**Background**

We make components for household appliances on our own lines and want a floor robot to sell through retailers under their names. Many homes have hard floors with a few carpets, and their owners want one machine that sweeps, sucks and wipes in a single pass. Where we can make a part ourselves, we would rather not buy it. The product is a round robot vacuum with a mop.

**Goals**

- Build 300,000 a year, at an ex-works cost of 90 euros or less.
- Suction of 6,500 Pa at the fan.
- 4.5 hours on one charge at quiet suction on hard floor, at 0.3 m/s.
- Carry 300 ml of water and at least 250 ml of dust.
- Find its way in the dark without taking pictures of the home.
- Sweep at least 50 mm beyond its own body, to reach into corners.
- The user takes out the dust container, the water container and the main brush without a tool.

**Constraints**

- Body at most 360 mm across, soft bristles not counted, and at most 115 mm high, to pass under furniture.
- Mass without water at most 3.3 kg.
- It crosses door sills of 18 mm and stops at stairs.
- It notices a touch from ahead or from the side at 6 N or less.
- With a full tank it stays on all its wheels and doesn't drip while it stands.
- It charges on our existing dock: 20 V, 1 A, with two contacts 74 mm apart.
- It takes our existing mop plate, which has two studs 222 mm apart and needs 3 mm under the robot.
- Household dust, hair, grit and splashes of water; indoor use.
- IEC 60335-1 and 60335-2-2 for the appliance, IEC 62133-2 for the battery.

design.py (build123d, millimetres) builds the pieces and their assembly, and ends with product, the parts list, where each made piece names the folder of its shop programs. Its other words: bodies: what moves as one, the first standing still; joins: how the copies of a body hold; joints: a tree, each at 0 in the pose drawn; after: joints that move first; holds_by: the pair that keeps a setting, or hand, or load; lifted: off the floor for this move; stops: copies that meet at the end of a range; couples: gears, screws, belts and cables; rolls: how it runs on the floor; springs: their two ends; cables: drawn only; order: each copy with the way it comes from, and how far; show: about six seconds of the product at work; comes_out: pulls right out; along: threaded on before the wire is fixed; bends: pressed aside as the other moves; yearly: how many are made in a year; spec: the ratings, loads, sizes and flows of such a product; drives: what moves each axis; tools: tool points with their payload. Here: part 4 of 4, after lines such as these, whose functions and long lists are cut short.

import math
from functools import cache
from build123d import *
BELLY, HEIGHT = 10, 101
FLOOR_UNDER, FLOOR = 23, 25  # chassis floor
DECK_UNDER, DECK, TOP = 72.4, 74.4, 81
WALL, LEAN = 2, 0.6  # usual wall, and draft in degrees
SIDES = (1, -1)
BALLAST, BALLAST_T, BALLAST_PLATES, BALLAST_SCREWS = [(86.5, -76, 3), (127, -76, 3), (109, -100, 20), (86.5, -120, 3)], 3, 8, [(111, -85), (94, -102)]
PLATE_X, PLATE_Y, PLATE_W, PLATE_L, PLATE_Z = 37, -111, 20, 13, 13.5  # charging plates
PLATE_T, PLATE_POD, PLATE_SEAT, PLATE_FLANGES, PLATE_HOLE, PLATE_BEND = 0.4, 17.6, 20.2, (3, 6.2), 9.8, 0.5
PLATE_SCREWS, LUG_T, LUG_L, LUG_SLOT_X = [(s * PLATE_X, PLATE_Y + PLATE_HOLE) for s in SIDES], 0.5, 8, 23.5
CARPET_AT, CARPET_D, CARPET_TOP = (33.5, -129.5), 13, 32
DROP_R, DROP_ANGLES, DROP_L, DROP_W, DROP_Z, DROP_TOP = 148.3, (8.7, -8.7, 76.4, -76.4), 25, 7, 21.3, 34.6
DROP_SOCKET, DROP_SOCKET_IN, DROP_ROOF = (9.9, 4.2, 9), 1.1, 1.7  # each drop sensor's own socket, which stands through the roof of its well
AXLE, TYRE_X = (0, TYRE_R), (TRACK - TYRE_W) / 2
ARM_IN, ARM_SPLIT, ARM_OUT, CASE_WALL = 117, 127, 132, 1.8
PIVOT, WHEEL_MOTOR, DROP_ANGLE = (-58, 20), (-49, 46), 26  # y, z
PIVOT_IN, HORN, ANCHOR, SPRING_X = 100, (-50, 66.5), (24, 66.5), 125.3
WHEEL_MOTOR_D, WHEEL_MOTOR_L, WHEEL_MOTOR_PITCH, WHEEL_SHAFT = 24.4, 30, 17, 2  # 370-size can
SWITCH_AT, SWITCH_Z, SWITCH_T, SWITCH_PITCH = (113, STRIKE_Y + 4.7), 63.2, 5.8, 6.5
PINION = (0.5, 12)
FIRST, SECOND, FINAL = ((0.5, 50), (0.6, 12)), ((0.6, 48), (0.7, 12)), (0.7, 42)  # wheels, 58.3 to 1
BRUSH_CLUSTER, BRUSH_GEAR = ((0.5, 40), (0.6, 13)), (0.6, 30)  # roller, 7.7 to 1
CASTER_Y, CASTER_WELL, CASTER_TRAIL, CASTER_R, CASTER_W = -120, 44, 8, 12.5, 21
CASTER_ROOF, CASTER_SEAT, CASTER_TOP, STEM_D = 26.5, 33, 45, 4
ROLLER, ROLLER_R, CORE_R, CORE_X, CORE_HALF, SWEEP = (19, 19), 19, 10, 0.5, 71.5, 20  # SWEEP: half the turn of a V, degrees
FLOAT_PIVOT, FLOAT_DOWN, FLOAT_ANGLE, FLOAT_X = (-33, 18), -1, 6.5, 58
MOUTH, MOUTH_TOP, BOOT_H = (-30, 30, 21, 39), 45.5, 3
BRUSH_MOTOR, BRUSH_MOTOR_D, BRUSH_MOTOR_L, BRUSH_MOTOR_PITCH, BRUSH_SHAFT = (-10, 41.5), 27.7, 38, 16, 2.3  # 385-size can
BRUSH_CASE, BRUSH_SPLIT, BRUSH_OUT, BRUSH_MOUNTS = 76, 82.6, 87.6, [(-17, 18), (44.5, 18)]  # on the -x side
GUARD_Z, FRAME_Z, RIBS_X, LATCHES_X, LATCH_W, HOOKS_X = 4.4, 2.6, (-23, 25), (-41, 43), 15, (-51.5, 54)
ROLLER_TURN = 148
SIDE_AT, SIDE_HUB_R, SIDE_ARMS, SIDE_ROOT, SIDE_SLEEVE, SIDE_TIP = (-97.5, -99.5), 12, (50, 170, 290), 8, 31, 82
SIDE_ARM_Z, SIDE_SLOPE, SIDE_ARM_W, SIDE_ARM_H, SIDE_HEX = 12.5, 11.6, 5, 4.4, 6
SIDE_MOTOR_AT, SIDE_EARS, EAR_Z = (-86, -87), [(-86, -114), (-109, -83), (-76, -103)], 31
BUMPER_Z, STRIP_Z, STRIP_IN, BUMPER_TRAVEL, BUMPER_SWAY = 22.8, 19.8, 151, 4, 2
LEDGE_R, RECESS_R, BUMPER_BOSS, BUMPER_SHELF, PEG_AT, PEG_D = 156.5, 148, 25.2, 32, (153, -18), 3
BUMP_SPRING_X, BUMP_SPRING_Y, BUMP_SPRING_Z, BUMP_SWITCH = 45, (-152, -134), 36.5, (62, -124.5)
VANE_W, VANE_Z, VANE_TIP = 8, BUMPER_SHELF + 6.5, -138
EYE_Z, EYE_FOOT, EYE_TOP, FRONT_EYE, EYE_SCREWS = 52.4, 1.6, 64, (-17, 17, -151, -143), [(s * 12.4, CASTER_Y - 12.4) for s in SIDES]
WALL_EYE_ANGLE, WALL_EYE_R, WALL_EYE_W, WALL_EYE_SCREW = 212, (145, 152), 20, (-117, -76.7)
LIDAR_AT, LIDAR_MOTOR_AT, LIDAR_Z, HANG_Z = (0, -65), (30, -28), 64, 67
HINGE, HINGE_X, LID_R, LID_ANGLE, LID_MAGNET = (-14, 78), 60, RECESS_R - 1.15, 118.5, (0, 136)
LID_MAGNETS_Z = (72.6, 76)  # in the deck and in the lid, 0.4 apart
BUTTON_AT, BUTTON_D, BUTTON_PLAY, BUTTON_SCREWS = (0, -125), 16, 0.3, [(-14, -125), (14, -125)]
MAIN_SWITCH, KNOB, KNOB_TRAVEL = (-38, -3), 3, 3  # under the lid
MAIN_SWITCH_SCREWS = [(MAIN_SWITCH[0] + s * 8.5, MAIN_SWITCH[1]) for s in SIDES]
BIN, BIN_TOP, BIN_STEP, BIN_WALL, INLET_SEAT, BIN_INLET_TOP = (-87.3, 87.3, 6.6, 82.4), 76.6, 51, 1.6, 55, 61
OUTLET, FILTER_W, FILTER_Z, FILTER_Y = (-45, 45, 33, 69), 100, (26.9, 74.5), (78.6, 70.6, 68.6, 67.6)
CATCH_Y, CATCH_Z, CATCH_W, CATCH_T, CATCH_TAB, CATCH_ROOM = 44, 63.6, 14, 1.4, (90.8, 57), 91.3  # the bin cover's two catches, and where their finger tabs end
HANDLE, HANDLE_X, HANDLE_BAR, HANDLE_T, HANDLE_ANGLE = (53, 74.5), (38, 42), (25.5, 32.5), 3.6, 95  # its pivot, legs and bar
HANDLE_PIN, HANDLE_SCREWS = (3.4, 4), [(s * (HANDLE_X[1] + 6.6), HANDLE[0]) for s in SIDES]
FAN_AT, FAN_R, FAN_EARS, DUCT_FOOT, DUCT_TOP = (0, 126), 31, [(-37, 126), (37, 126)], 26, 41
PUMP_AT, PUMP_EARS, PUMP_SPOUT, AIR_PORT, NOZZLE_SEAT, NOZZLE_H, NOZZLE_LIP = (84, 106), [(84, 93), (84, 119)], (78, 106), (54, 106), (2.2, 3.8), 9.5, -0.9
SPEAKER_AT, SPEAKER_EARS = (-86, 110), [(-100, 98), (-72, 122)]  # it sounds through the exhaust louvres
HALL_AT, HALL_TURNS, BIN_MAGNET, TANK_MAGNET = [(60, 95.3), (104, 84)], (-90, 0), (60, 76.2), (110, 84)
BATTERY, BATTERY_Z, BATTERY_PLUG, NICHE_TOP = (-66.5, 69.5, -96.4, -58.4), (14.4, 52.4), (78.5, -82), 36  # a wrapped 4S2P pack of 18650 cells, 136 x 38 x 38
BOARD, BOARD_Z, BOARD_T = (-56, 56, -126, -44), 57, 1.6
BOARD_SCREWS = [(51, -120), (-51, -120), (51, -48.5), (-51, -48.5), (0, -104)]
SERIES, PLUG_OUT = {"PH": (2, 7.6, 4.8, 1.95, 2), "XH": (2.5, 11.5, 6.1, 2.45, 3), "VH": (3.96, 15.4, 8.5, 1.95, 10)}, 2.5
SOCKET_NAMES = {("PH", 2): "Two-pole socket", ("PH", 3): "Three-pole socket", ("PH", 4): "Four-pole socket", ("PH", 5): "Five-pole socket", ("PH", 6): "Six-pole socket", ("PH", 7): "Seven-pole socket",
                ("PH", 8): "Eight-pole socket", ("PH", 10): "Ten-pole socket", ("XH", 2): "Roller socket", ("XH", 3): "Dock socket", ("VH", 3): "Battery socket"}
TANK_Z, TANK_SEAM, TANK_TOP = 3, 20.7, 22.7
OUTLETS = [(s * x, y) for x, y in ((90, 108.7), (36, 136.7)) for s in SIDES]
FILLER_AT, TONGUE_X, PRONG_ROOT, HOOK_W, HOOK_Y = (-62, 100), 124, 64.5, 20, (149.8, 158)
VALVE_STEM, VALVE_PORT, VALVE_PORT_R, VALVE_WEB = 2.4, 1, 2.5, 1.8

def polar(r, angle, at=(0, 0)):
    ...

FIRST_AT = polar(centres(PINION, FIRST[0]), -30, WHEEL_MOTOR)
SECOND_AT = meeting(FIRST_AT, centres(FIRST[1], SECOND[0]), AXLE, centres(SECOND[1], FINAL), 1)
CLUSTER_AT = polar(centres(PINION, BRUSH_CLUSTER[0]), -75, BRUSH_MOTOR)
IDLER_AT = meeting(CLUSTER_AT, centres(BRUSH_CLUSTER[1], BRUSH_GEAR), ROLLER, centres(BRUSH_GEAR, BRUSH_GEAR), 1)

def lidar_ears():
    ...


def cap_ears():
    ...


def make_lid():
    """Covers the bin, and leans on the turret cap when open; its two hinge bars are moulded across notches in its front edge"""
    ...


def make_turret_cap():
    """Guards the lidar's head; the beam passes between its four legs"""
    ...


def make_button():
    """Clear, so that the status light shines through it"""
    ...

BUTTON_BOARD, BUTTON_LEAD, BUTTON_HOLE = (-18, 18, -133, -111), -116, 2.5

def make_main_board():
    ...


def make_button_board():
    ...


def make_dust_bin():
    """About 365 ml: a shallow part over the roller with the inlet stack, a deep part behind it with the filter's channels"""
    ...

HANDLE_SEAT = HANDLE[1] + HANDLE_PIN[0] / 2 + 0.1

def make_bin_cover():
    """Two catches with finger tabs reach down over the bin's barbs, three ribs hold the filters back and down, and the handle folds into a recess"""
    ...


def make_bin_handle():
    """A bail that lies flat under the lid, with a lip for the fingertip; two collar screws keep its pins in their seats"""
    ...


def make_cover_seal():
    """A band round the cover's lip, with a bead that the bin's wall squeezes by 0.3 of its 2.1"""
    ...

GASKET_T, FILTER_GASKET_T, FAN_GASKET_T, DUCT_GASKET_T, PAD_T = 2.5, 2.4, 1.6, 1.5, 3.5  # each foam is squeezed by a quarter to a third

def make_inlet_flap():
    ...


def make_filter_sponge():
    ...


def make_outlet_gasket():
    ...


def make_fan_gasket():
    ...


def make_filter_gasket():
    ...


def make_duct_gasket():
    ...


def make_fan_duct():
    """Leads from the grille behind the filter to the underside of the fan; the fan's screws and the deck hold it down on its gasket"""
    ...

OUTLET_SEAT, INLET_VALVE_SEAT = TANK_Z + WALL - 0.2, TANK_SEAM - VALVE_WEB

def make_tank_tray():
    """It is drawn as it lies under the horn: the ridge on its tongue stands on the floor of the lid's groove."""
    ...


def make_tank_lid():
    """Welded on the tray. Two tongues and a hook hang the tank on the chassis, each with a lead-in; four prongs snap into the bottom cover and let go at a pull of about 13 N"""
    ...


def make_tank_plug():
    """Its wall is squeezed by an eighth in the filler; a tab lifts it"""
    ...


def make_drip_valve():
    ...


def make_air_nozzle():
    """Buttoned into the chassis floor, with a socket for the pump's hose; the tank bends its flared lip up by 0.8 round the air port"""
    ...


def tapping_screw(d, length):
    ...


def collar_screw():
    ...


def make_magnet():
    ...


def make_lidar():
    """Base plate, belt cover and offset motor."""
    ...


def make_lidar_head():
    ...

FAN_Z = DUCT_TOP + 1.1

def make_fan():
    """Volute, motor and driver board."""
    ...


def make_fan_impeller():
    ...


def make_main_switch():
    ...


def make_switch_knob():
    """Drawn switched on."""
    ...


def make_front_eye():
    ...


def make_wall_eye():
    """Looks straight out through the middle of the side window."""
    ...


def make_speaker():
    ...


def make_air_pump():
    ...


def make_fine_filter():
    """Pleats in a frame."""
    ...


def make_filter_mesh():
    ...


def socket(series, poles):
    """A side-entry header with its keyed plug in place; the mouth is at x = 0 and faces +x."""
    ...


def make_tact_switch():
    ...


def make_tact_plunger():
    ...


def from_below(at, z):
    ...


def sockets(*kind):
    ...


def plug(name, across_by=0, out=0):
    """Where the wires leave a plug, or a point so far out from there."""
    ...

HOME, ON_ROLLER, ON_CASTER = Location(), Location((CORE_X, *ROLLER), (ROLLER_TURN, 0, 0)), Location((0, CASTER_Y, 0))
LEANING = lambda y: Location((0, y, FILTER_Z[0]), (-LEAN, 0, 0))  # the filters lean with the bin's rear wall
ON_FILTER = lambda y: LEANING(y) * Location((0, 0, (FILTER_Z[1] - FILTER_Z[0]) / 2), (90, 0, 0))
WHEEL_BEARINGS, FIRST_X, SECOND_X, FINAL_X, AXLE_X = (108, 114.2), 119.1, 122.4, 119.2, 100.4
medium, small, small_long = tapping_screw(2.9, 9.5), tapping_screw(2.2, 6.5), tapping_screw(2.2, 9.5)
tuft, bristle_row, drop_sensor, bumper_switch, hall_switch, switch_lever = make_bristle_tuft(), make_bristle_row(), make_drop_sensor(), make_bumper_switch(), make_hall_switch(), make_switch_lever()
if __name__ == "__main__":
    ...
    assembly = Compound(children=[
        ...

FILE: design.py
        HOME * make_lid(),  # Lid-1
        Location(LIDAR_AT) * make_turret_cap(),  # Turret cap-1
        *[Location((*p, DECK + WALL)) * small for p in cap_ears()],  # Cap screw
        HOME * make_lidar(),  # Lidar-1
        Location(LIDAR_AT) * make_lidar_head(),  # Lidar head-1
        *[from_below(p, HANG_Z - WALL) * small for p in lidar_ears()],  # Lidar screw
        HOME * make_front_eye(),  # Front eye-1
        HOME * make_wall_eye(),  # Wall eye-1
        *[Location((*p, EYE_Z + EYE_FOOT)) * small for p in (*EYE_SCREWS, WALL_EYE_SCREW)],  # Eye screw
        HOME * make_main_switch(),  # Main switch-1
        HOME * make_switch_knob(),  # Switch knob-1
        *[from_below(p, HANG_Z - 0.6) * small for p in MAIN_SWITCH_SCREWS],  # Main switch screw
        Location((0, 0, HANG_Z - BOARD_T)) * make_button_board(),  # Button board-1
        *[from_below(p, HANG_Z - BOARD_T) * small for p in BUTTON_SCREWS],  # Button board screw
        Location((*BUTTON_AT, HANG_Z)) * make_tact_switch(),  # Tact switch-1
        Location((*BUTTON_AT, HANG_Z + 1.5)) * make_tact_plunger(),  # Tact plunger-1
        Location(BUTTON_AT) * make_button(),  # Button-1
        Location((0, 0, BOARD_Z)) * make_main_board(),  # Main board-1
        *[Location((*p, BOARD_Z + BOARD_T)) * tapping_screw(2.9, 8) for p in BOARD_SCREWS],  # Board screw
        *[place * socket("PH", 2) for place in sockets("PH", 2)],  # Two-pole socket
        *[place * socket("PH", 3) for place in sockets("PH", 3)],  # Three-pole socket
        *[place * socket("PH", 4) for place in sockets("PH", 4)],  # Four-pole socket
        *[place * socket("PH", 5) for place in sockets("PH", 5)],  # Five-pole socket
        *[place * socket("PH", 6) for place in sockets("PH", 6)],  # Six-pole socket
        *[place * socket("PH", 7) for place in sockets("PH", 7)],  # Seven-pole socket
        *[place * socket("PH", 8) for place in sockets("PH", 8)],  # Eight-pole socket
        *[place * socket("PH", 10) for place in sockets("PH", 10)],  # Ten-pole socket
        *[place * socket("XH", 2) for place in sockets("XH", 2)],  # Roller socket
        *[place * socket("XH", 3) for place in sockets("XH", 3)],  # Dock socket
        *[place * socket("VH", 3) for place in sockets("VH", 3)],  # Battery socket
        HOME * make_speaker(),  # Speaker-1
        HOME * make_air_pump(),  # Air pump-1
        *[Location((*p, EAR_Z + WALL)) * medium for p in SPEAKER_EARS + PUMP_EARS],  # Unit screw
        Location((*AIR_PORT, FLOOR_UNDER)) * make_air_nozzle(),  # Air nozzle-1
        *[Location((*p, EAR_Z), (0, 0, turn)) * hall_switch for p, turn in zip(HALL_AT, HALL_TURNS)],  # Hall switch
        *[Location((*p, EAR_Z + 1.2)) * small for p in HALL_AT],  # Hall switch screw
        Location((0, 0, FLOOR)) * make_duct_gasket(),  # Duct gasket-1
        HOME * make_fan_duct(),  # Fan duct-1
        Location((*FAN_AT, DUCT_TOP)) * make_fan_gasket(),  # Fan gasket-1
        HOME * make_fan(),  # Fan-1
        Location((*FAN_AT, FAN_Z)) * make_fan_impeller(),  # Fan impeller-1
        *[Location((*p, FAN_Z + 1.4)) * tapping_screw(2.9, 13) for p in FAN_EARS],  # Fan screw
        HOME * make_dust_bin(),  # Dust bin-1
        HOME * make_bin_cover(),  # Bin cover-1
        HOME * make_bin_handle(),  # Bin handle-1
        *[Location((*p, HANDLE_SEAT)) * collar_screw() for p in HANDLE_SCREWS],  # Handle screw
        HOME * make_cover_seal(),  # Cover seal-1
        Location((0, 0, BIN_INLET_TOP)) * make_inlet_flap(),  # Inlet flap-1
        LEANING(FILTER_Y[1]) * make_fine_filter(),  # Fine filter-1
        ON_FILTER(FILTER_Y[0] + FILTER_GASKET_T) * make_filter_gasket(),  # Filter gasket-1
        ON_FILTER(FILTER_Y[1]) * make_filter_sponge(),  # Filter sponge-1
        ON_FILTER(FILTER_Y[2]) * make_filter_mesh(),  # Filter mesh-1
        Location((0, BIN[3] + GASKET_T, BIN_TOP), (90 - LEAN, 0, 0)) * Pos(0, -BIN_TOP) * make_outlet_gasket(),  # Outlet gasket-1
        *[Location((*p, z)) * make_magnet() for p, z in ((BIN_MAGNET, FLOOR + BIN_WALL), (TANK_MAGNET, TANK_TOP - 3), *((LID_MAGNET, z) for z in LID_MAGNETS_Z))],  # Magnet
        HOME * make_tank_tray(),  # Tank tray-1
        HOME * make_tank_lid(),  # Tank lid-1
        Location((*FILLER_AT, TANK_TOP - 2)) * make_tank_plug(),  # Tank plug-1
        *[Location((*p, OUTLET_SEAT)) * make_drip_valve() for p in OUTLETS],  # Drip valve
        Location((*AIR_PORT, INLET_VALVE_SEAT)) * make_drip_valve(),  # Drip valve-5
    ])


def copies(name, count, first=1):
    return [f"{name}-{k}" for k in range(first, first + count)]


def made(material, finish, *names, **more):
    return {name: {"folder": name.lower().replace(" ", "_"), "material": material, "finish": finish, **more} for name in names}


def bought(what, *names, **more):
    return {name: {"bought": what, **more} for name in names}


def tapped(d, pitch, spacing):
    return [{"male": False, "d": d, "pitch": pitch, "from": [0, s * spacing / 2, 0], "to": [0, s * spacing / 2, -4]} for s in SIDES]


def put(what, way=None, travel=40, **more):
    return {"put": what if isinstance(what, list) else [what], **({"from": way, "travel": travel} if way else {}), **more}


def cable(d, finish, *points, first="frame", aside=0):
    """Straight runs between the corners given, with bends of a little over three diameters' radius; aside moves it sideways, level at its last end."""
    p = [Vector(*q) for q in points]
    ways = [(b - a).normalized() for a, b in zip(p, p[1:])]
    shifts = [ways[-1].cross(Vector(0, 0, 1)).normalized() * aside if aside else Vector()]
    for u, v in zip(ways[-2::-1], ways[:0:-1]):
        shifts.insert(0, shifts[0] - (u + v) * (shifts[0].dot(u) / (1 + u.dot(v))))
    through = [(p[0] + shifts[0], ways[0])]
    for corner, u, v, a, b in zip(p[1:], ways, ways[1:], shifts, shifts[1:]):
        back = max((3.2 * d + abs(aside)) * math.tan(math.radians(u.get_angle(v)) / 2), 1.5)
        through += [(corner - u * back + a, u), (corner + v * back + b, v)]
    through.append((p[-1] + shifts[-1], ways[-1]))
    return {"d": d, "finish": finish, "through": [[first if k == 0 else "frame", [round(v, 2) for v in at], [round(v, 3) for v in way]] for k, (at, way) in enumerate(through)]}


def lead(d, colour, *points, **more):
    """Two cores side by side, from a unit to its plug: a coloured one and its black return."""
    return [cable(d, f"{name} rubber", *points, aside=s * (d / 2 + 0.05), **more) for name, s in zip((colour, "black"), SIDES)]


UP, DOWN, LEFT, RIGHT, AHEAD, BEHIND = [0, 0, 1], [0, 0, -1], [1, 0, 0], [-1, 0, 0], [0, -1, 0], [0, 1, 0]
HANDS = [("left", 1, 1), ("right", -1, 2)]  # name, side, number of the copy
BLACK, WHITE, SMOKE = "#1e1e20 plastic", "white plastic", "#24262c plastic"
BESIDE_BIN, UNDER_BOARD = 94.3, 50.5  # where leads run
WHEEL_RATIOS = (-FINAL[1] / SECOND[1][1], -SECOND[0][1] / FIRST[1][1], -FIRST[0][1] / PINION[1])


def wheel_module(hand, s, n):
    """Bodies, joints, gear couples and joins of one wheel, and the steps that build it: the wheel is pressed on while an anvil can still back the axle's head."""
    arm, wheel, second, first, rotor = (f"{hand} {part}" for part in ("arm", "wheel", "second gear", "first gear", "rotor"))
    case, cover, panel, carrier = (f"{name} {hand}-1" for name in ("Arm case", "Arm cover", "Wheel panel", "Wheel carrier"))
    out, inward = [s, 0, 0], [-s, 0, 0]
    inner, outer, pins = (copies(name, 2, 2 * n - 1) for name in ("Wheel bearing inner", "Wheel bearing outer", "Arm gear pin"))
    screws, motor_screws = copies("Arm screw", 4, 4 * n - 3), copies("Wheel motor screw", 2, 2 * n - 1)
    motor, armature_, pinion, axle, hub, tyre, final, gear1, gear2, pivot = (f"{name}-{n}" for name in ("Wheel motor", "Wheel motor rotor", "Motor pinion", "Wheel axle", "Wheel hub", "Tyre", "Final gear", "First cluster", "Second cluster", "Pivot pin"))
    front_drop, side_drop = (polar(DROP_R - DROP_SOCKET_IN, s * a - 90) for a in DROP_ANGLES[::2])
    drop_plug = DROP_TOP + DROP_SOCKET[2]
    hinge = lambda name, x, at: {"name": name, "type": "hinge", "on": arm, "moves": name, "at": [s * x, *at], "axis": LEFT}
    return {
        "bodies": {arm: [case, cover, motor, *outer, *pins, *screws, *motor_screws], wheel: [axle, hub, tyre, final, *inner], second: [gear2], first: [gear1], rotor: [armature_, pinion]},
        "joints": [{"name": f"{hand} suspension", "type": "hinge", "on": "frame", "moves": arm, "at": [s * ARM_IN, *PIVOT], "axis": RIGHT, "range": [0, DROP_ANGLE], "lifted": True},
                   hinge(wheel, WHEEL_BEARINGS[1], AXLE), hinge(second, SECOND_X, SECOND_AT), hinge(first, FIRST_X, FIRST_AT), hinge(rotor, ARM_IN, WHEEL_MOTOR)],
        "stops": [{"joint": f"{hand} suspension", "at": 0, "between": [case, carrier]}, {"joint": f"{hand} suspension", "at": DROP_ANGLE, "between": [case, carrier]}],
        "couples": [{"follows": a, "drive": b, "ratio": ratio, "between": pair} for a, b, ratio, pair in zip((second, first, rotor), (wheel, second, first), WHEEL_RATIOS, ([gear2, final], [gear1, gear2], [pinion, gear1]))],
        "drives": [{"joint": wheel, "by": [motor, armature_], "rated": 0.15, "peak": 0.55, "speed": 500, "brake": False}],
        "springs": [{"copy": f"Wheel spring-{n}", "from": [arm, [s * SPRING_X, *HORN]], "to": ["frame", [s * SPRING_X, *ANCHOR]]}],
        "joins": [[a, b, "press"] for a, b in ((pinion, armature_), (axle, hub), (pivot, panel), *((part, case) for part in outer + pins))] + [[tyre, hub, "overmould"]],
        "order": [{"group": f"{hand} tyred wheel", "steps": [put(hub), put(tyre, inward, 20)]},
                  {"group": f"{hand} wheel module", "steps": [
                      put(case), put([inner[0], outer[0]], inward, 20), put([inner[1], outer[1]], out, 20), put([motor, armature_], inward, 25), put(motor_screws, out, 20), put(pinion, out, 15), put(pins, out, 20),
                      put(gear1, out, 20), put(gear2, out, 20), put(final, out, 20), put(axle, out), put(f"@{hand} tyred wheel", inward, 45), put(cover, out, 15), put(screws, out, 15), put(panel, DOWN, 30), put(pivot, out)]}],
        "cables": [*lead(1.3, "red", (s * 80, *WHEEL_MOTOR), (s * 64, *WHEEL_MOTOR), (s * 73, -50, 61), plug(f"{hand} wheel", 2 * s, 15), plug(f"{hand} wheel", 2 * s), first=arm),
                   *lead(1, "blue", (s * (SWITCH_AT[0] - 6.4), SWITCH_AT[1], 66), (s * 90, SWITCH_AT[1], 66), plug(f"{hand} wheel", -6 * s, 26), plug(f"{hand} wheel", -6 * s)),
                   *lead(1, "yellow", (*side_drop, drop_plug), (*side_drop, 67), (s * 134.7, -60, 67), (s * 122, -71, 67), (s * 92, -106, 64), plug(f"{hand} drop", 0, 14), plug(f"{hand} drop")),
                   *lead(1, "yellow", (*front_drop, drop_plug), (*front_drop, 49), plug(f"front {hand}", -2 * s, 11.5), plug(f"front {hand}", -2 * s)),
                   *lead(1, "blue", (s * BUMP_SWITCH[0], -131.5, VANE_Z + 5), (s * BUMP_SWITCH[0], -131.5, 50), plug(f"front {hand}", 3 * s, 10), plug(f"front {hand}", 3 * s))]}


MODULES = [wheel_module(*hand) for hand in HANDS]
both = lambda key: [item for module in MODULES for item in module[key]]
ALL_SOCKETS = [copy for kind, name in SOCKET_NAMES.items() for copy in copies(name, len(sockets(*kind)))]
rear_lead = lambda k, colour, *start: lead(1, colour, *start, (BESIDE_BIN, -5, 60 + 2.5 * k), (16 - 4 * k, -7 + 2 * k, 60 + 2.5 * k), plug("rear", 4 * k, 12), plug("rear", 4 * k))
from_lug = lambda s: [(s * x, PLATE_SCREWS[0][1], z) for x, z in ((PLATE_X - LUG_L, PLATE_SEAT - 1.2), (LUG_SLOT_X, PLATE_SEAT - 1.2), (LUG_SLOT_X, UNDER_BOARD))]

product = {
    "name": "Robot vacuum with mop",
    "yearly": 300000,
    "pieces": {
        **made("ABS", BLACK, "Chassis", "Bottom cover", "Wheel panel left", "Wheel panel right", "Wheel carrier left", "Wheel carrier right", "Wheel hub", "Bumper strip", "Brush housing", "Roller core", "Brush guard", "Fan duct", "Bin handle"),
        **made("PC-ABS", WHITE, "Top shell", "Front trim", "Lid", "Turret cap", "Bumper"),
        **made("PA6-GF30", BLACK, "Arm case left", "Arm case right", "Arm cover left", "Arm cover right", "Brush gear case", "Brush gear cover"),
        **made("acetal (POM)", WHITE, "Motor pinion", "Brush pinion", "Second cluster", "Brush idler"),
        **made("PA6", "#e6dcc0 plastic", "First cluster", "Final gear", "Brush cluster", "Roller gear"),
        **made("acetal (POM)", BLACK, "Caster fork", "Roller drive cap", "Roller idle cap", "Bearing block", "Side brush hub"),
        **made("PA6", BLACK, "Caster roller"),
        **made("TPE", "black rubber", "Tyre", "Guard lip", "Side brush arm"),
        **made("rubber EPDM", "black rubber", "Cover seal"), **made("silicone", "black rubber", "Bellows"),
        **made("rubber EPDM", "dark grey rubber", "Roller blade"),
        **made("PC", "#140c10 plastic", "Front window", "Side window"),
        **made("PC", "clear", "Dust bin", "Bin cover", "Button"),
        **made("PC", SMOKE, "Tank tray", "Tank lid"),
        **made("silicone", "dark grey rubber", "Tank plug", "Drip valve", "Air nozzle", "Inlet flap"),
        **made("foam", "black rubber", "Filter sponge", "Filter gasket", "Outlet gasket", "Duct gasket", "Fan gasket", "Battery pad"),
        **made("brass C260", "nickel", "Charging plate"),
        **made("cold-heading steel C10C", "zinc steel", "Wheel axle", "Pivot pin", "Caster stem", "Caster axle"),
        **made("steel DC01", "zinc steel", "Ballast plate"),
        **made("spring steel", "steel", "Wheel spring", "Bumper spring"),
        **made("FR4", "green", "Main board", "Button board"),
        **bought("TAPPING 2.9x9.5", "Cover screw", "Carrier screw", "Gearmotor screw", "Shell screw", "Unit screw", finish="blackened steel"),
        **bought("TAPPING 2.9x13", "Fan screw"), **bought("TAPPING 2.9x32", "Ballast screw"),
        **bought("TAPPING 2.9x16", "Panel screw", finish="blackened steel"),
        **bought("TAPPING 2.9x8", "Board screw"),
        **bought("TAPPING 2.2x9.5", "Arm screw", "Brush case screw", "Strip screw", finish="blackened steel"),
        **bought("TAPPING 2.2x12", "Wheel switch screw"),
        **bought("TAPPING 2.2x8", "Brush cover screw", finish="blackened steel"),
        **bought("TAPPING 2.2x6.5", "Bumper switch screw", "Trim screw", "Cap screw", "Lidar screw", "Eye screw", "Button board screw", "Hall switch screw", "Plate screw", "Main switch screw"),
        **bought("thread-forming screw 2.2 x 6.5 with a collar of 8", "Trunnion screw", "Handle screw", material="steel", finish="zinc steel", grams=0.5,
                 threads=[{"male": True, "d": 2.2, "pitch": -0.8, "from": [0, 0, 0], "to": [0, 0, -6.5]}]),
        **bought("crimped ring terminal for a screw of 2.2", "Ring lug", material="brass C260", finish="nickel", grams=0.2),
        # The machine screws come with a locking patch on their threads
        **bought("ISO7045 M3x5", "Wheel motor screw"), **bought("ISO7045 M2.5x5", "Brush motor screw"), **bought("ISO7045 M2.5x8", "Side brush screw", finish="blackened steel"),
        **bought("ISO2338 2x12", "Arm gear pin"), **bought("ISO2338 2x10", "Brush gear pin"),
        **bought("DIN6799 3.2", "Caster clip"), **bought("MAGNET 6x3", "Magnet"),
        **bought("BEARING 686", "Wheel bearing inner", "Wheel bearing outer"), **bought("BEARING 6800", "Drive bearing inner", "Drive bearing outer"), **bought("BEARING 684", "Idle bearing inner", "Idle bearing outer"),
        **bought(WHEEL_MOTOR_NAME := "brushed DC motor 370, 12 V 3 W, 4900 rpm, with magnetic encoder", "Wheel motor", material="steel", finish="zinc steel", grams=42, threads=tapped(3, 0.5, WHEEL_MOTOR_PITCH)),
        **bought(WHEEL_MOTOR_NAME, "Wheel motor rotor", material="steel", finish="copper", grams=16),
        **bought(BRUSH_MOTOR_NAME := "brushed DC motor 385, 14.4 V 10 W, 9200 rpm", "Brush motor", material="steel", finish="zinc steel", grams=58, threads=tapped(2.5, 0.45, BRUSH_MOTOR_PITCH)),
        **bought(BRUSH_MOTOR_NAME, "Brush motor rotor", material="steel", finish="copper", grams=24),
        **bought(SIDE_MOTOR_NAME := "side brush gear motor 12 V 1.5 W, 50:1, 180 rpm", "Side gearmotor", material="ABS", finish=BLACK, grams=52),
        **bought(SIDE_MOTOR_NAME, "Side gearmotor shaft", material="acetal (POM)", finish=BLACK, grams=3, threads=[{"male": False, "d": 2.5, "pitch": 0.45, "from": [0, 0, 13], "to": [0, 0, 21]}]),
        **bought(LIDAR_NAME := "lidar scanner with its motor and belt, 5 V 2 W, 300 rpm", "Lidar", material="ABS", finish=BLACK, grams=95),
        **bought(LIDAR_NAME, "Lidar head", material="ABS", finish=BLACK, grams=45),
        **bought(FAN_NAME := "brushless fan motor in its volute, 14.4 V 40 W, 6500 Pa, with driver and speed signal", "Fan", material="PBT-GF30", finish=BLACK, grams=112),
        **bought(FAN_NAME, "Fan impeller", material="PBT-GF30", finish="grey plastic", grams=28),
        **bought("tact switch 6 x 6, 12 V 50 mA, 1.6 N", "Tact switch", "Tact plunger", material="PA6", finish=BLACK, grams=0.1),
        **bought(MAIN_SWITCH_NAME := "slide switch 30 V 0.3 A, two positions with detent", "Main switch", material="steel", finish="zinc steel", grams=1),
        **bought(MAIN_SWITCH_NAME, "Switch knob", material="PA6", finish="#c0281e plastic", grams=0.15),
        **bought("lithium-ion battery pack 14.4 V 5200 mAh, 4S2P 18650, with protection board, fuse and thermistor", "Battery", material="steel", finish="#2468c8 plastic", grams=390),
        **bought("panel-mount wire connector of 3 mm pitch with its latching plug, 4 poles, 12 A a pole", "Battery plug", material="PA6", finish=BLACK, grams=1.6),
        **bought("diaphragm air pump 5 V 1 W", "Air pump", material="ABS", finish="grey plastic", grams=22),
        **bought("speaker 28 mm, 8 ohm 1 W", "Speaker", material="steel", finish=BLACK, grams=10),
        **bought("infrared drop sensor 3.3 V, with a four-pole socket", "Drop sensor", material="PC", finish="#2a2a2e plastic", grams=3),
        **bought("ultrasonic carpet sensor 3.3 V, 300 kHz", "Carpet sensor", material="aluminium", finish="#08080a plastic", grams=3),
        **bought("slotted photo interrupter 3.3 V", "Bumper switch", material="PC", finish=BLACK, grams=1),
        **bought(SWITCH_NAME := "lever microswitch 30 V 0.1 A", "Wheel switch", material="PBT-GF30", finish=BLACK, grams=1),
        **bought(SWITCH_NAME, "Switch lever", material="stainless spring steel 301", finish="steel", grams=0.07, flexible=True),
        **bought("infrared obstacle and dock sensor 3.3 V", "Front eye", material="PC", finish=BLACK, grams=6),
        **bought("infrared wall sensor 3.3 V", "Wall eye", material="PC", finish=BLACK, grams=4),
        **bought("Hall sensor module 3.3 V, 2 mT", "Hall switch", material="FR4", finish="green plastic", grams=0.5),
        **bought("nylon bristle tuft with a fused bead, 63 long", "Bristle tuft", material="PA6", finish="#202022 plastic", grams=0.6),
        **bought("tufted nylon bristle strip, 143 long", "Bristle row", material="PA6", finish="#141416 plastic", grams=4),
        **bought("pleated filter E11, 100 x 48 x 8", "Fine filter", material="paper", finish=WHITE, grams=14),
        **bought("polyester filter mesh in its frame, 100 x 48", "Filter mesh", material="PP", finish="grey plastic", grams=3),
        **{name: {"bought": f"JST {series} side-entry header of {poles} poles with its plug, {SERIES[series][4]} A a pole", "material": "PA6", "finish": "#efe9d8 plastic", "grams": round(poles * SERIES[series][0] ** 2 / 40, 1)}
           for (series, poles), name in SOCKET_NAMES.items()},
    },
    "bodies": {
        "frame": ["Chassis-1"], **MODULES[0]["bodies"], **MODULES[1]["bodies"],
        "caster": ["Caster fork-1", "Caster axle-1", "Caster stem-1", "Caster clip-1"], "caster roller": ["Caster roller-1"],
        "brush unit": ["Brush housing-1", "Brush gear case-1", "Brush gear cover-1", "Brush motor-1", "Drive bearing outer-1", "Idle bearing outer-1", "Bearing block-1", "Brush guard-1", "Guard lip-1",
                       *copies("Brush cover screw", 3), *copies("Brush case screw", 2), *copies("Brush motor screw", 2), *copies("Brush gear pin", 2)],
        "roller": ["Roller core-1", "Roller drive cap-1", "Roller idle cap-1", "Roller gear-1", "Drive bearing inner-1", "Idle bearing inner-1", *copies("Roller blade", 2), *copies("Bristle row", 2)],
        "brush idler": ["Brush idler-1"], "brush cluster": ["Brush cluster-1"], "brush rotor": ["Brush motor rotor-1", "Brush pinion-1"],
        "side brush": ["Side gearmotor shaft-1", "Side brush hub-1", "Side brush screw-1", *copies("Side brush arm", 3), *copies("Bristle tuft", 3)],
        "lidar head": ["Lidar head-1"], "impeller": ["Fan impeller-1"], "lid": ["Lid-1", "Magnet-4"], "button": ["Button-1", "Tact plunger-1"], "main switch": ["Switch knob-1"],
        "bumper": ["Bumper-1", "Front window-1", "Side window-1", "Bumper strip-1", *copies("Strip screw", 6)],
        "bin": ["Dust bin-1", "Bin cover-1", "Cover seal-1", "Inlet flap-1", "Fine filter-1", "Filter gasket-1", "Filter sponge-1", "Filter mesh-1", "Outlet gasket-1", "Magnet-1", *copies("Handle screw", 2)],
        "bin handle": ["Bin handle-1"],
    },

    # Pressed bearings, gear pins, pinions and roller caps are also shut in or keyed; pressed rubber pieces also have a barb, or the bin holds them down.
    "joins": [
        *both("joins"), ["Caster stem-1", "Caster fork-1", "press"], ["Caster axle-1", "Caster fork-1", "press"],
        ["Brush pinion-1", "Brush motor rotor-1", "press"], *([pin, "Brush gear case-1", "press"] for pin in copies("Brush gear pin", 2)), ["Drive bearing outer-1", "Brush gear case-1", "press"],
        ["Roller gear-1", "Drive bearing inner-1", "press"], ["Roller idle cap-1", "Idle bearing inner-1", "press"], ["Idle bearing outer-1", "Bearing block-1", "press"],
        *([cap, "Roller core-1", "press"] for cap in ("Roller drive cap-1", "Roller idle cap-1")), *([row, "Roller core-1", "glue"] for row in copies("Roller blade", 2) + copies("Bristle row", 2)),
        ["Brush guard-1", "Brush housing-1", "snap"], ["Guard lip-1", "Brush guard-1", "snap"],
        *([f"Side brush arm-{k}", "Side brush hub-1", "snap"] for k in (1, 2, 3)), *([f"Bristle tuft-{k}", f"Side brush arm-{k}", "press"] for k in (1, 2, 3)),
        ["Front window-1", "Bumper-1", "glue"], ["Side window-1", "Bumper-1", "glue"], ["Battery pad-1", "Bottom cover-1", "glue"], ["Fan gasket-1", "Fan duct-1", "glue"],
        ["Duct gasket-1", "Chassis-1", "glue"], ["Bellows-1", "Chassis-1", "press"], *([unit, "Chassis-1", "snap"] for unit in ("Battery plug-1", "Carpet sensor-1", *copies("Drop sensor", 4))),
        ["Magnet-3", "Top shell-1", "glue"], ["Magnet-4", "Lid-1", "glue"],
        ["Tact switch-1", "Button board-1", "solder"], *([name, "Main board-1", "solder"] for name in ALL_SOCKETS), ["Air nozzle-1", "Chassis-1", "press"],
        ["Bin cover-1", "Dust bin-1", "snap"], ["Cover seal-1", "Bin cover-1", "glue"], ["Filter gasket-1", "Fine filter-1", "glue"], ["Inlet flap-1", "Dust bin-1", "press"], ["Outlet gasket-1", "Dust bin-1", "glue"], ["Magnet-1", "Dust bin-1", "glue"],
        # The tank is welded by ultrasound.
        ["Tank lid-1", "Tank tray-1", "weld"], ["Tank lid-1", "Bottom cover-1", "snap"], ["Tank plug-1", "Tank lid-1", "press"], ["Magnet-2", "Tank lid-1", "glue"], ["Drip valve-5", "Tank lid-1", "press"],
        *([valve, "Tank tray-1", "press"] for valve in copies("Drip valve", 4)),
    ],
    "joints": [
        *both("joints"),
        {"name": "caster swivel", "type": "hinge", "on": "frame", "moves": "caster", "at": [0, CASTER_Y, CASTER_SEAT], "axis": UP},
        {"name": "caster roller", "type": "hinge", "on": "caster", "moves": "caster roller", "at": [0, CASTER_Y + CASTER_TRAIL, CASTER_R], "axis": LEFT},
        # In use the brush unit's own weight lays it on the floor
        {"name": "brush float", "type": "hinge", "on": "frame", "moves": "brush unit", "at": [0, *FLOAT_PIVOT], "axis": LEFT, "range": [FLOAT_DOWN, FLOAT_ANGLE], "holds_by": "load", "lifted": True},
        *({"name": name, "type": "hinge", "on": "brush unit", "moves": name, "at": [-BRUSH_SPLIT, *at], "axis": LEFT} for name, at in (("roller", ROLLER), ("brush idler", IDLER_AT), ("brush cluster", CLUSTER_AT), ("brush rotor", BRUSH_MOTOR))),
        {"name": "side brush", "type": "hinge", "on": "frame", "moves": "side brush", "at": [*SIDE_AT, FLOOR], "axis": UP},
        {"name": "lidar", "type": "hinge", "on": "frame", "moves": "lidar head", "at": [*LIDAR_AT, HANG_Z], "axis": UP},
        {"name": "fan", "type": "hinge", "on": "frame", "moves": "impeller", "at": [*FAN_AT, FAN_Z + 15], "axis": UP},
        # The bumper also sways 2 to either side in its V slots, going back as far, and yaws a little, so that a hit off centre cuts one beam first
        {"name": "bumper", "type": "slide", "on": "frame", "moves": "bumper", "at": [0, -LEDGE_R, DECK], "axis": BEHIND, "range": [0, BUMPER_TRAVEL]},
        # Two magnets keep the lid shut, and its weight keeps it open
        {"name": "lid", "type": "hinge", "on": "frame", "moves": "lid", "at": [0, *HINGE], "axis": LEFT, "range": [0, LID_ANGLE], "holds_by": "hand"},
        # Above 0 the button alone rises off the plunger, through its free play
        {"name": "button", "type": "slide", "on": "frame", "moves": "button", "at": [*BUTTON_AT, TOP], "axis": DOWN, "range": [-BUTTON_PLAY, 0.3], "holds_by": ["Tact plunger-1", "Tact switch-1"]},
        {"name": "bin", "type": "slide", "on": "frame", "moves": "bin", "at": [0, CATCH_Y, BIN_TOP], "axis": UP, "range": [0, 60], "comes_out": True, "holds_by": ["Outlet gasket-1", "Fan duct-1"], "after": {"lid": LID_ANGLE}},
        {"name": "bin handle", "type": "hinge", "on": "bin", "moves": "bin handle", "at": [0, *HANDLE], "axis": RIGHT, "range": [0, HANDLE_ANGLE], "after": {"lid": LID_ANGLE}},
        {"name": "main switch", "type": "slide", "on": "frame", "moves": "main switch", "at": [*MAIN_SWITCH, HANG_Z], "axis": LEFT, "range": [0, KNOB_TRAVEL], "holds_by": ["Switch knob-1", "Main switch-1"], "after": {"lid": LID_ANGLE}},
    ],
    "stops": [
        *both("stops"), {"joint": "brush float", "at": FLOAT_DOWN, "between": ["Brush housing-1", "Bottom cover-1"]}, {"joint": "brush float", "at": FLOAT_ANGLE, "between": ["Brush housing-1", "Chassis-1"]},
        *({"joint": "bumper", "at": at, "between": ["Bumper strip-1", "Chassis-1"]} for at in (0, BUMPER_TRAVEL)),
        {"joint": "lid", "at": 0, "between": ["Lid-1", "Top shell-1"]}, {"joint": "lid", "at": LID_ANGLE, "between": ["Lid-1", "Turret cap-1"]},
        {"joint": "button", "at": -BUTTON_PLAY, "between": ["Button-1", "Front trim-1"]}, {"joint": "button", "at": 0.3, "between": ["Tact plunger-1", "Tact switch-1"]}, {"joint": "bin", "at": 0, "between": ["Dust bin-1", "Chassis-1"]},
        *({"joint": "bin handle", "at": at, "between": ["Bin handle-1", "Bin cover-1"]} for at in (0, HANDLE_ANGLE)), *({"joint": "main switch", "at": at, "between": ["Switch knob-1", "Main switch-1"]} for at in (0, KNOB_TRAVEL)),
    ],
    "couples": [
        *both("couples"),
        {"follows": "brush idler", "drive": "roller", "ratio": -1, "between": ["Brush idler-1", "Roller gear-1"]},
        {"follows": "brush cluster", "drive": "brush idler", "ratio": -BRUSH_GEAR[1] / BRUSH_CLUSTER[1][1], "between": ["Brush cluster-1", "Brush idler-1"]},
        {"follows": "brush rotor", "drive": "brush cluster", "ratio": -BRUSH_CLUSTER[0][1] / PINION[1], "between": ["Brush pinion-1", "Brush cluster-1"]},
    ],
    "drives": [
        *both("drives"),
        {"joint": "roller", "by": ["Brush motor-1", "Brush motor rotor-1"], "rated": 0.06, "peak": 0.14, "speed": 7200, "brake": False},
        {"joint": "side brush", "by": ["Side gearmotor-1", "Side gearmotor shaft-1"], "rated": 0.03, "peak": 0.1, "speed": 1080, "brake": False},
        {"joint": "lidar", "by": ["Lidar-1", "Lidar head-1"], "rated": 0.004, "peak": 0.01, "speed": 1800, "brake": False},
        {"joint": "fan", "by": ["Fan-1", "Fan impeller-1"], "rated": 0.008, "peak": 0.011, "speed": 234000, "brake": False},
    ],
    "tools": [{"on": "Tank tray-1", "at": [0, 102, 13], "payload_kg": 0.3}],  # the water
    "springs": [*both("springs"), *({"copy": f"Bumper spring-{n}", "from": ["bumper", [s * BUMP_SPRING_X, BUMP_SPRING_Y[0], BUMP_SPRING_Z]], "to": ["frame", [s * BUMP_SPRING_X, BUMP_SPRING_Y[1], BUMP_SPRING_Z]]} for hand, s, n in HANDS)],
    "bends": [["Bellows-1", "Brush housing-1"], ["Bellows-1", "Dust bin-1"], *([f"Switch lever-{n}", f"Arm case {hand}-1"] for hand, s, n in HANDS)],
    "rolls": {"along": AHEAD, "wheels": [["left wheel", "Tyre-1"], ["right wheel", "Tyre-2"], ["caster roller", "Caster roller-1"]]},
    # Rails: pack 14.4 V (12 to 16.8) through its cut-off, a plug of 12 A, a socket of 10 A, the board's 8 A fuse and the transistor that the main switch turns on. It gives 4.4 A at full suction on carpet,
    # and 7.1 A with every bridge at its limit. Dock 20 V 1 A through a 1.5 A fuse to the charger (16.8 V 0.8 A, with the pack's thermistor), which works with the pack flat or the main switch off.
    # 5 V 1.5 A and from it 3.3 V 1.2 A, both from step-down converters that pack or dock feeds.
    # 14.4 V: one H-bridge each, with its shunt on an input of the controller, for the wheel motors (limited to 0.7 A; eight-pole leads with encoder and drop switch), the roller motor (1.8 A) and the side brush (0.4 A);
    # fan (own driver, 2.8 A on two poles each way).
    # 5 V: air pump (low-side switch, rear lead), speaker amplifier; the lidar (top lead), which is switched off in sleep.
    # 3.3 V: controller and button board (top lead); switched off in sleep: navigation computer, encoders, drop sensors and wall eye with their emitter line, bumper switches, carpet sensor, front eye, Hall switches.
    # Stop: the main switch cuts all drives; the button and either wheel's drop switch make the controller switch all bridges off. The robot has no brakes.
    # Lidar, button board and main switch share one plug, and their leads have loops, so that it goes in with the top held 100 above the chassis.
    "cables": [
        *both("cables"),
        *lead(2, "red", (*BATTERY_PLUG, NICHE_TOP - 11.5), (*BATTERY_PLUG, 16.8), (BATTERY[1], BATTERY_PLUG[1], 16.8)),
        *lead(2, "red", (*BATTERY_PLUG, NICHE_TOP + 12), (*BATTERY_PLUG, plug("battery")[2]), plug("battery")),
        cable(1.5, "red rubber", *from_lug(1), (10, -113, UNDER_BOARD), (-23, -113, UNDER_BOARD), (-23, -138, UNDER_BOARD), plug("dock", 2.5, 9.5), plug("dock", 2.5)),
        cable(1.5, "black rubber", *from_lug(-1), (-28, -112, UNDER_BOARD), (-28, -138, UNDER_BOARD), plug("dock", -2.5, 9.5), plug("dock", -2.5)),
        *lead(1, "white", (*CARPET_AT, CARPET_TOP), (*CARPET_AT, 40), plug("carpet", 0, 8), plug("carpet")),
        *lead(1, "white", (10, FRONT_EYE[3], 61), (10, -136, 61), plug("front eye", 0, 7.5), plug("front eye")),
        *lead(1, "white", (*polar(WALL_EYE_R[0], WALL_EYE_ANGLE), 61), (*polar(WALL_EYE_R[0] - 10, WALL_EYE_ANGLE), 61), plug("wall eye", 0, 18), plug("wall eye")),
        *lead(1, "white", (BUTTON_BOARD[0], BUTTON_LEAD, HANG_Z + 2), (-40, BUTTON_LEAD, HANG_Z + 2), (-62, -100, HANG_Z + 2), (-62, -18, HANG_Z + 2), (-17.3, -18, HANG_Z + 2), plug("top", 6, 10), plug("top", 6)),
        *lead(1, "blue", (MAIN_SWITCH[0] - 5.8, MAIN_SWITCH[1], 62.3), (-85, MAIN_SWITCH[1], 62.3), (-85, -12, 62.3), (-11.3, -12, 62.3), plug("top", 0, 10), plug("top")),
        *lead(1.2, "white", (2, -27.5, 65.5), (2, -11, 66), (84, -11, 66), (84, 1, 66), (-5.3, 1, 66), plug("top", -6, 18), plug("top", -6)),
        *lead(1, "red", (SPEAKER_AT[0] - 8, SPEAKER_AT[1] - 10, EAR_Z + 8), (SPEAKER_AT[0] - 8, SPEAKER_AT[1] - 10, 69.5), (-BESIDE_BIN, -40, 69.5), (-76, -76, 69.5), plug("speaker", 0, 12), plug("speaker")),
        *lead(1, "red", (-74.6, -82.6, 55), (-70, -80, 55), plug("side brush", 0, 4), plug("side brush")),
        *lead(1.3, "red", (BRUSH_MOTOR_L - BRUSH_CASE, BRUSH_MOTOR[0], 51), (-24, BRUSH_MOTOR[0], 51), (-24, -22, 53), plug("roller", 0, 12), plug("roller"), first="brush unit"),
        *lead(1.6, "orange", (-17, 120, 66), (-35, 120, 66), (-BESIDE_BIN, 92, 65.5), (-BESIDE_BIN, -17, 65.5), (-45, -22, 65.5), plug("fan", 0, 11), plug("fan")),
        *rear_lead(1, "red", (98, PUMP_AT[1], FLOOR + 15.7), (98, PUMP_AT[1], 55), (BESIDE_BIN, 90, 62.5)),
        *rear_lead(0, "green", (HALL_AT[0][0], HALL_AT[0][1] - 6, EAR_Z + 1.2), (HALL_AT[0][0], HALL_AT[0][1] - 6, 52), (BESIDE_BIN, 91, 60)),
        *rear_lead(-1, "green", (HALL_AT[1][0] + 6, HALL_AT[1][1], EAR_Z + 1.2), (HALL_AT[1][0] + 6, HALL_AT[1][1], 50), (BESIDE_BIN, 70, 57.5)),
        cable(3.6, "clear", (*PUMP_SPOUT, FLOOR + 20), (*PUMP_SPOUT, 60), (*AIR_PORT, 60), (*AIR_PORT, FLOOR_UNDER + NOZZLE_H)),
    ],
    "order": [
        *both("order"),
        {"group": "caster", "steps": [put("Caster fork-1"), put("Caster stem-1", DOWN), put("Caster roller-1", DOWN), put("Caster axle-1", LEFT)]},
        {"group": "brush unit", "steps": [
            put("Brush gear case-1"), put(["Drive bearing inner-1", "Drive bearing outer-1"], RIGHT, 15), put(["Brush motor-1", "Brush motor rotor-1"], LEFT, 15), put(copies("Brush motor screw", 2), RIGHT, 15),
            put("Brush pinion-1", RIGHT, 15), put(copies("Brush gear pin", 2), RIGHT, 15), put("Brush cluster-1", RIGHT, 15), put("Brush idler-1", RIGHT, 15), put("Roller gear-1", RIGHT, 20),
            put("Brush gear cover-1", RIGHT, 15), put(copies("Brush cover screw", 3), RIGHT, 15), put("Brush housing-1", LEFT, 50), put(copies("Brush case screw", 2), RIGHT, 20)]},
        {"group": "roller", "steps": [
            put("Roller core-1"), *(put(row, [0, *polar(1, ROLLER_TURN + 90 + a)], 15) for row, a in (("Roller blade-1", 0), ("Roller blade-2", 180), ("Bristle row-1", 90), ("Bristle row-2", 270))),
            put("Roller drive cap-1", RIGHT, 15), put("Roller idle cap-1", LEFT, 15), put(["Idle bearing inner-1", "Idle bearing outer-1"], LEFT, 10), put("Bearing block-1", LEFT, 10)]},
        {"group": "guard", "steps": [put("Brush guard-1"), put("Guard lip-1", DOWN, 10)]},
        {"group": "side brush", "steps": [
            put("Side brush hub-1"), put(copies("Side brush arm", 3), DOWN, 15), *(put(f"Bristle tuft-{k}", [*polar(math.cos(math.radians(SIDE_SLOPE)), a), -math.sin(math.radians(SIDE_SLOPE))], 20) for k, a in enumerate(SIDE_ARMS, 1))]},
        {"group": "bumper", "steps": [put("Bumper-1"), put("Front window-1", BEHIND, 15), put("Side window-1", LEFT, 20), put(copies("Bumper spring", 2), BEHIND, 15)]},
        {"group": "main board", "steps": [put("Main board-1"), put(ALL_SOCKETS, UP, 10)]},
        {"group": "button board", "steps": [put("Button board-1"), put(["Tact switch-1", "Tact plunger-1"], UP, 10)]},
        {"group": "lid", "steps": [put("Lid-1"), put("Magnet-4", DOWN, 10)]},
        {"group": "top", "steps": [
            put("Top shell-1"), put(["Lidar-1", "Lidar head-1"], DOWN, 80), put(copies("Lidar screw", 3), DOWN, 50), put(["Main switch-1", "Switch knob-1"], DOWN, 60), put(copies("Main switch screw", 2), DOWN, 50),
            put("@button board", DOWN, 50), put(copies("Button board screw", 2), DOWN, 50), put("Turret cap-1", UP, 30), put(copies("Cap screw", 3), UP), put(["Button-1", "Magnet-3"], UP, 15), put("@lid", UP, 30),
            put("Front trim-1", UP, 30), put(copies("Trim screw", 4), DOWN, 55)]},
        {"group": "fine filter", "steps": [put("Fine filter-1"), put("Filter gasket-1", BEHIND, 10)]},
        {"group": "bin cover", "steps": [put("Bin cover-1"), put("Cover seal-1", DOWN, 25), put("Bin handle-1", UP, 15), put(copies("Handle screw", 2), UP, 15)]},
        {"group": "bin", "steps": [
            put("Dust bin-1"), put("Magnet-1", UP, 60), put("Inlet flap-1", UP, 20), put("Outlet gasket-1", BEHIND, 10), put("@fine filter", UP, 55), put("Filter sponge-1", UP, 55), put("Filter mesh-1", UP, 55), put("@bin cover", UP, 25)]},
        {"group": "tank lid", "steps": [put("Tank lid-1"), put("Drip valve-5", DOWN, 10)]},
        {"group": "tank", "steps": [put("Tank tray-1"), put(copies("Drip valve", 4), DOWN, 10), put("@tank lid", UP, 10), put(["Magnet-2", "Tank plug-1"], UP, 15)]},
        {"group": "bottom cover", "steps": [put("Bottom cover-1"), put("Battery pad-1", UP, 20)]},
        put("Chassis-1"), put("@caster", DOWN, 45), put("Caster clip-1", path=[[-8, 0, 0], [0, 0, 35]]),
        put(["Wheel carrier left-1", "Wheel carrier right-1"], UP, 55), put(copies("Carrier screw", 2), UP, 60),
        put("@brush unit", DOWN, 60), put(copies("Trunnion screw", 2), DOWN, 20), put("@left wheel module", DOWN, 70), put("@right wheel module", DOWN, 70), put(copies("Panel screw", 6), DOWN),
        put([*copies("Drop sensor", 4), "Carpet sensor-1", *copies("Charging plate", 2), "Air nozzle-1", "Battery plug-1"], DOWN, 50), put(copies("Ring lug", 2), DOWN, 25), put(copies("Plate screw", 2), DOWN, 30),
        put("Bellows-1", UP, 45),
        put(copies("Wheel spring", 2), UP, 15), *(put([f"Wheel switch-{n}", f"Switch lever-{n}"], UP, 15) for n in (1, 2)), put(copies("Wheel switch screw", 4), UP, 20),
        put(["Side gearmotor-1", "Side gearmotor shaft-1"], UP, 65), put(copies("Gearmotor screw", 3), UP, 55),
        put(["Speaker-1", "Air pump-1", *copies("Hall switch", 2), *copies("Bumper switch", 2), "Front eye-1", "Wall eye-1"], UP, 55),
        put(copies("Unit screw", 4) + copies("Hall switch screw", 2) + copies("Bumper switch screw", 2) + copies("Eye screw", 3), UP, 55),
        *(put(plate, UP, 50) for plate in copies("Ballast plate", BALLAST_PLATES)), put(copies("Ballast screw", 2), UP, 55),
        put("Duct gasket-1", UP, 55), put("Fan duct-1", UP, 55), put("Fan gasket-1", UP), put(["Fan-1", "Fan impeller-1"], UP), put(copies("Fan screw", 2), UP, 45),
        put("@main board", UP, 25), put(copies("Board screw", 5), UP, 30), put("@bin", UP, 60), put("@top", UP, 55), put(copies("Shell screw", 6), DOWN, 65),
        put("@bumper", AHEAD, 170), put("Bumper strip-1", DOWN, 30), put(copies("Strip screw", 6), DOWN, 35),
        put("Battery-1", DOWN, 55), put("@bottom cover", DOWN, 25), put(copies("Cover screw", 8), DOWN, 30),
        put("@roller", turn={"at": [-BRUSH_CASE - 1, *ROLLER], "axis": BEHIND, "angle": 7}, path=[[6.15, 0, -0.75], [0, 0, -45]]), put("@guard", DOWN, 30),
        put("@side brush", DOWN, 20), put("Side brush screw-1", DOWN, 20), put("@tank", path=[[0, 18, 0], [0, 0, -30]]),
    ],
    "show": [
        {"move": {"lidar": 360, "fan": 720, "roller": 360, "side brush": 360}, "seconds": 1, "steady": True},
        {"move": {"roll": 300, "lidar": 1080, "fan": 2880, "roller": 1440, "side brush": 1080}, "seconds": 2, "steady": True},
        {"move": {"roll": 330, "bumper": BUMPER_TRAVEL, "brush float": FLOAT_ANGLE, "lidar": 1260, "fan": 3240, "roller": 1620, "side brush": 1260}, "seconds": 0.5, "steady": True},
        {"move": {"roll": 230, "bumper": 0, "brush float": 0, "caster swivel": 180, "lidar": 1620, "fan": 3960, "roller": 2160, "side brush": 1620}, "seconds": 1},
        {"move": {"lid": LID_ANGLE}, "seconds": 0.6}, {"move": {"main switch": KNOB_TRAVEL, "bin handle": 90}, "seconds": 0.3}, {"move": {"bin": 60}, "seconds": 0.5},
        {"move": {"left suspension": DROP_ANGLE, "right suspension": DROP_ANGLE}, "seconds": 0.5},
    ],
    # The 16 W are those of quiet suction on a hard floor: fan 4, roller 3, wheels 3, side brush 1, lidar and electronics 5. Full suction on carpet takes 63 W, for 1.2 hours.
    # From the inlet stack the air goes on through flap, filters, duct and fan, and leaves by the louvres
    "spec": {"size": [None, None, HEIGHT], "grams": 2950, "volts": 14.4, "watts": 16, "run_hours": 4.5,
             "flows": [{"of": "water", "bar": 0.05, "in": [0, 120, 12], "out": [*polar(VALVE_PORT_R, 0, OUTLETS[0]), OUTLET_SEAT + 0.4], "bore": 0.6},
                       {"of": "air", "bar": 0.065, "in": [0, 8, GUARD_Z], "out": [0, sum(MOUTH[2:]) / 2, BIN_INLET_TOP - 2], "bore": 6}]},
}
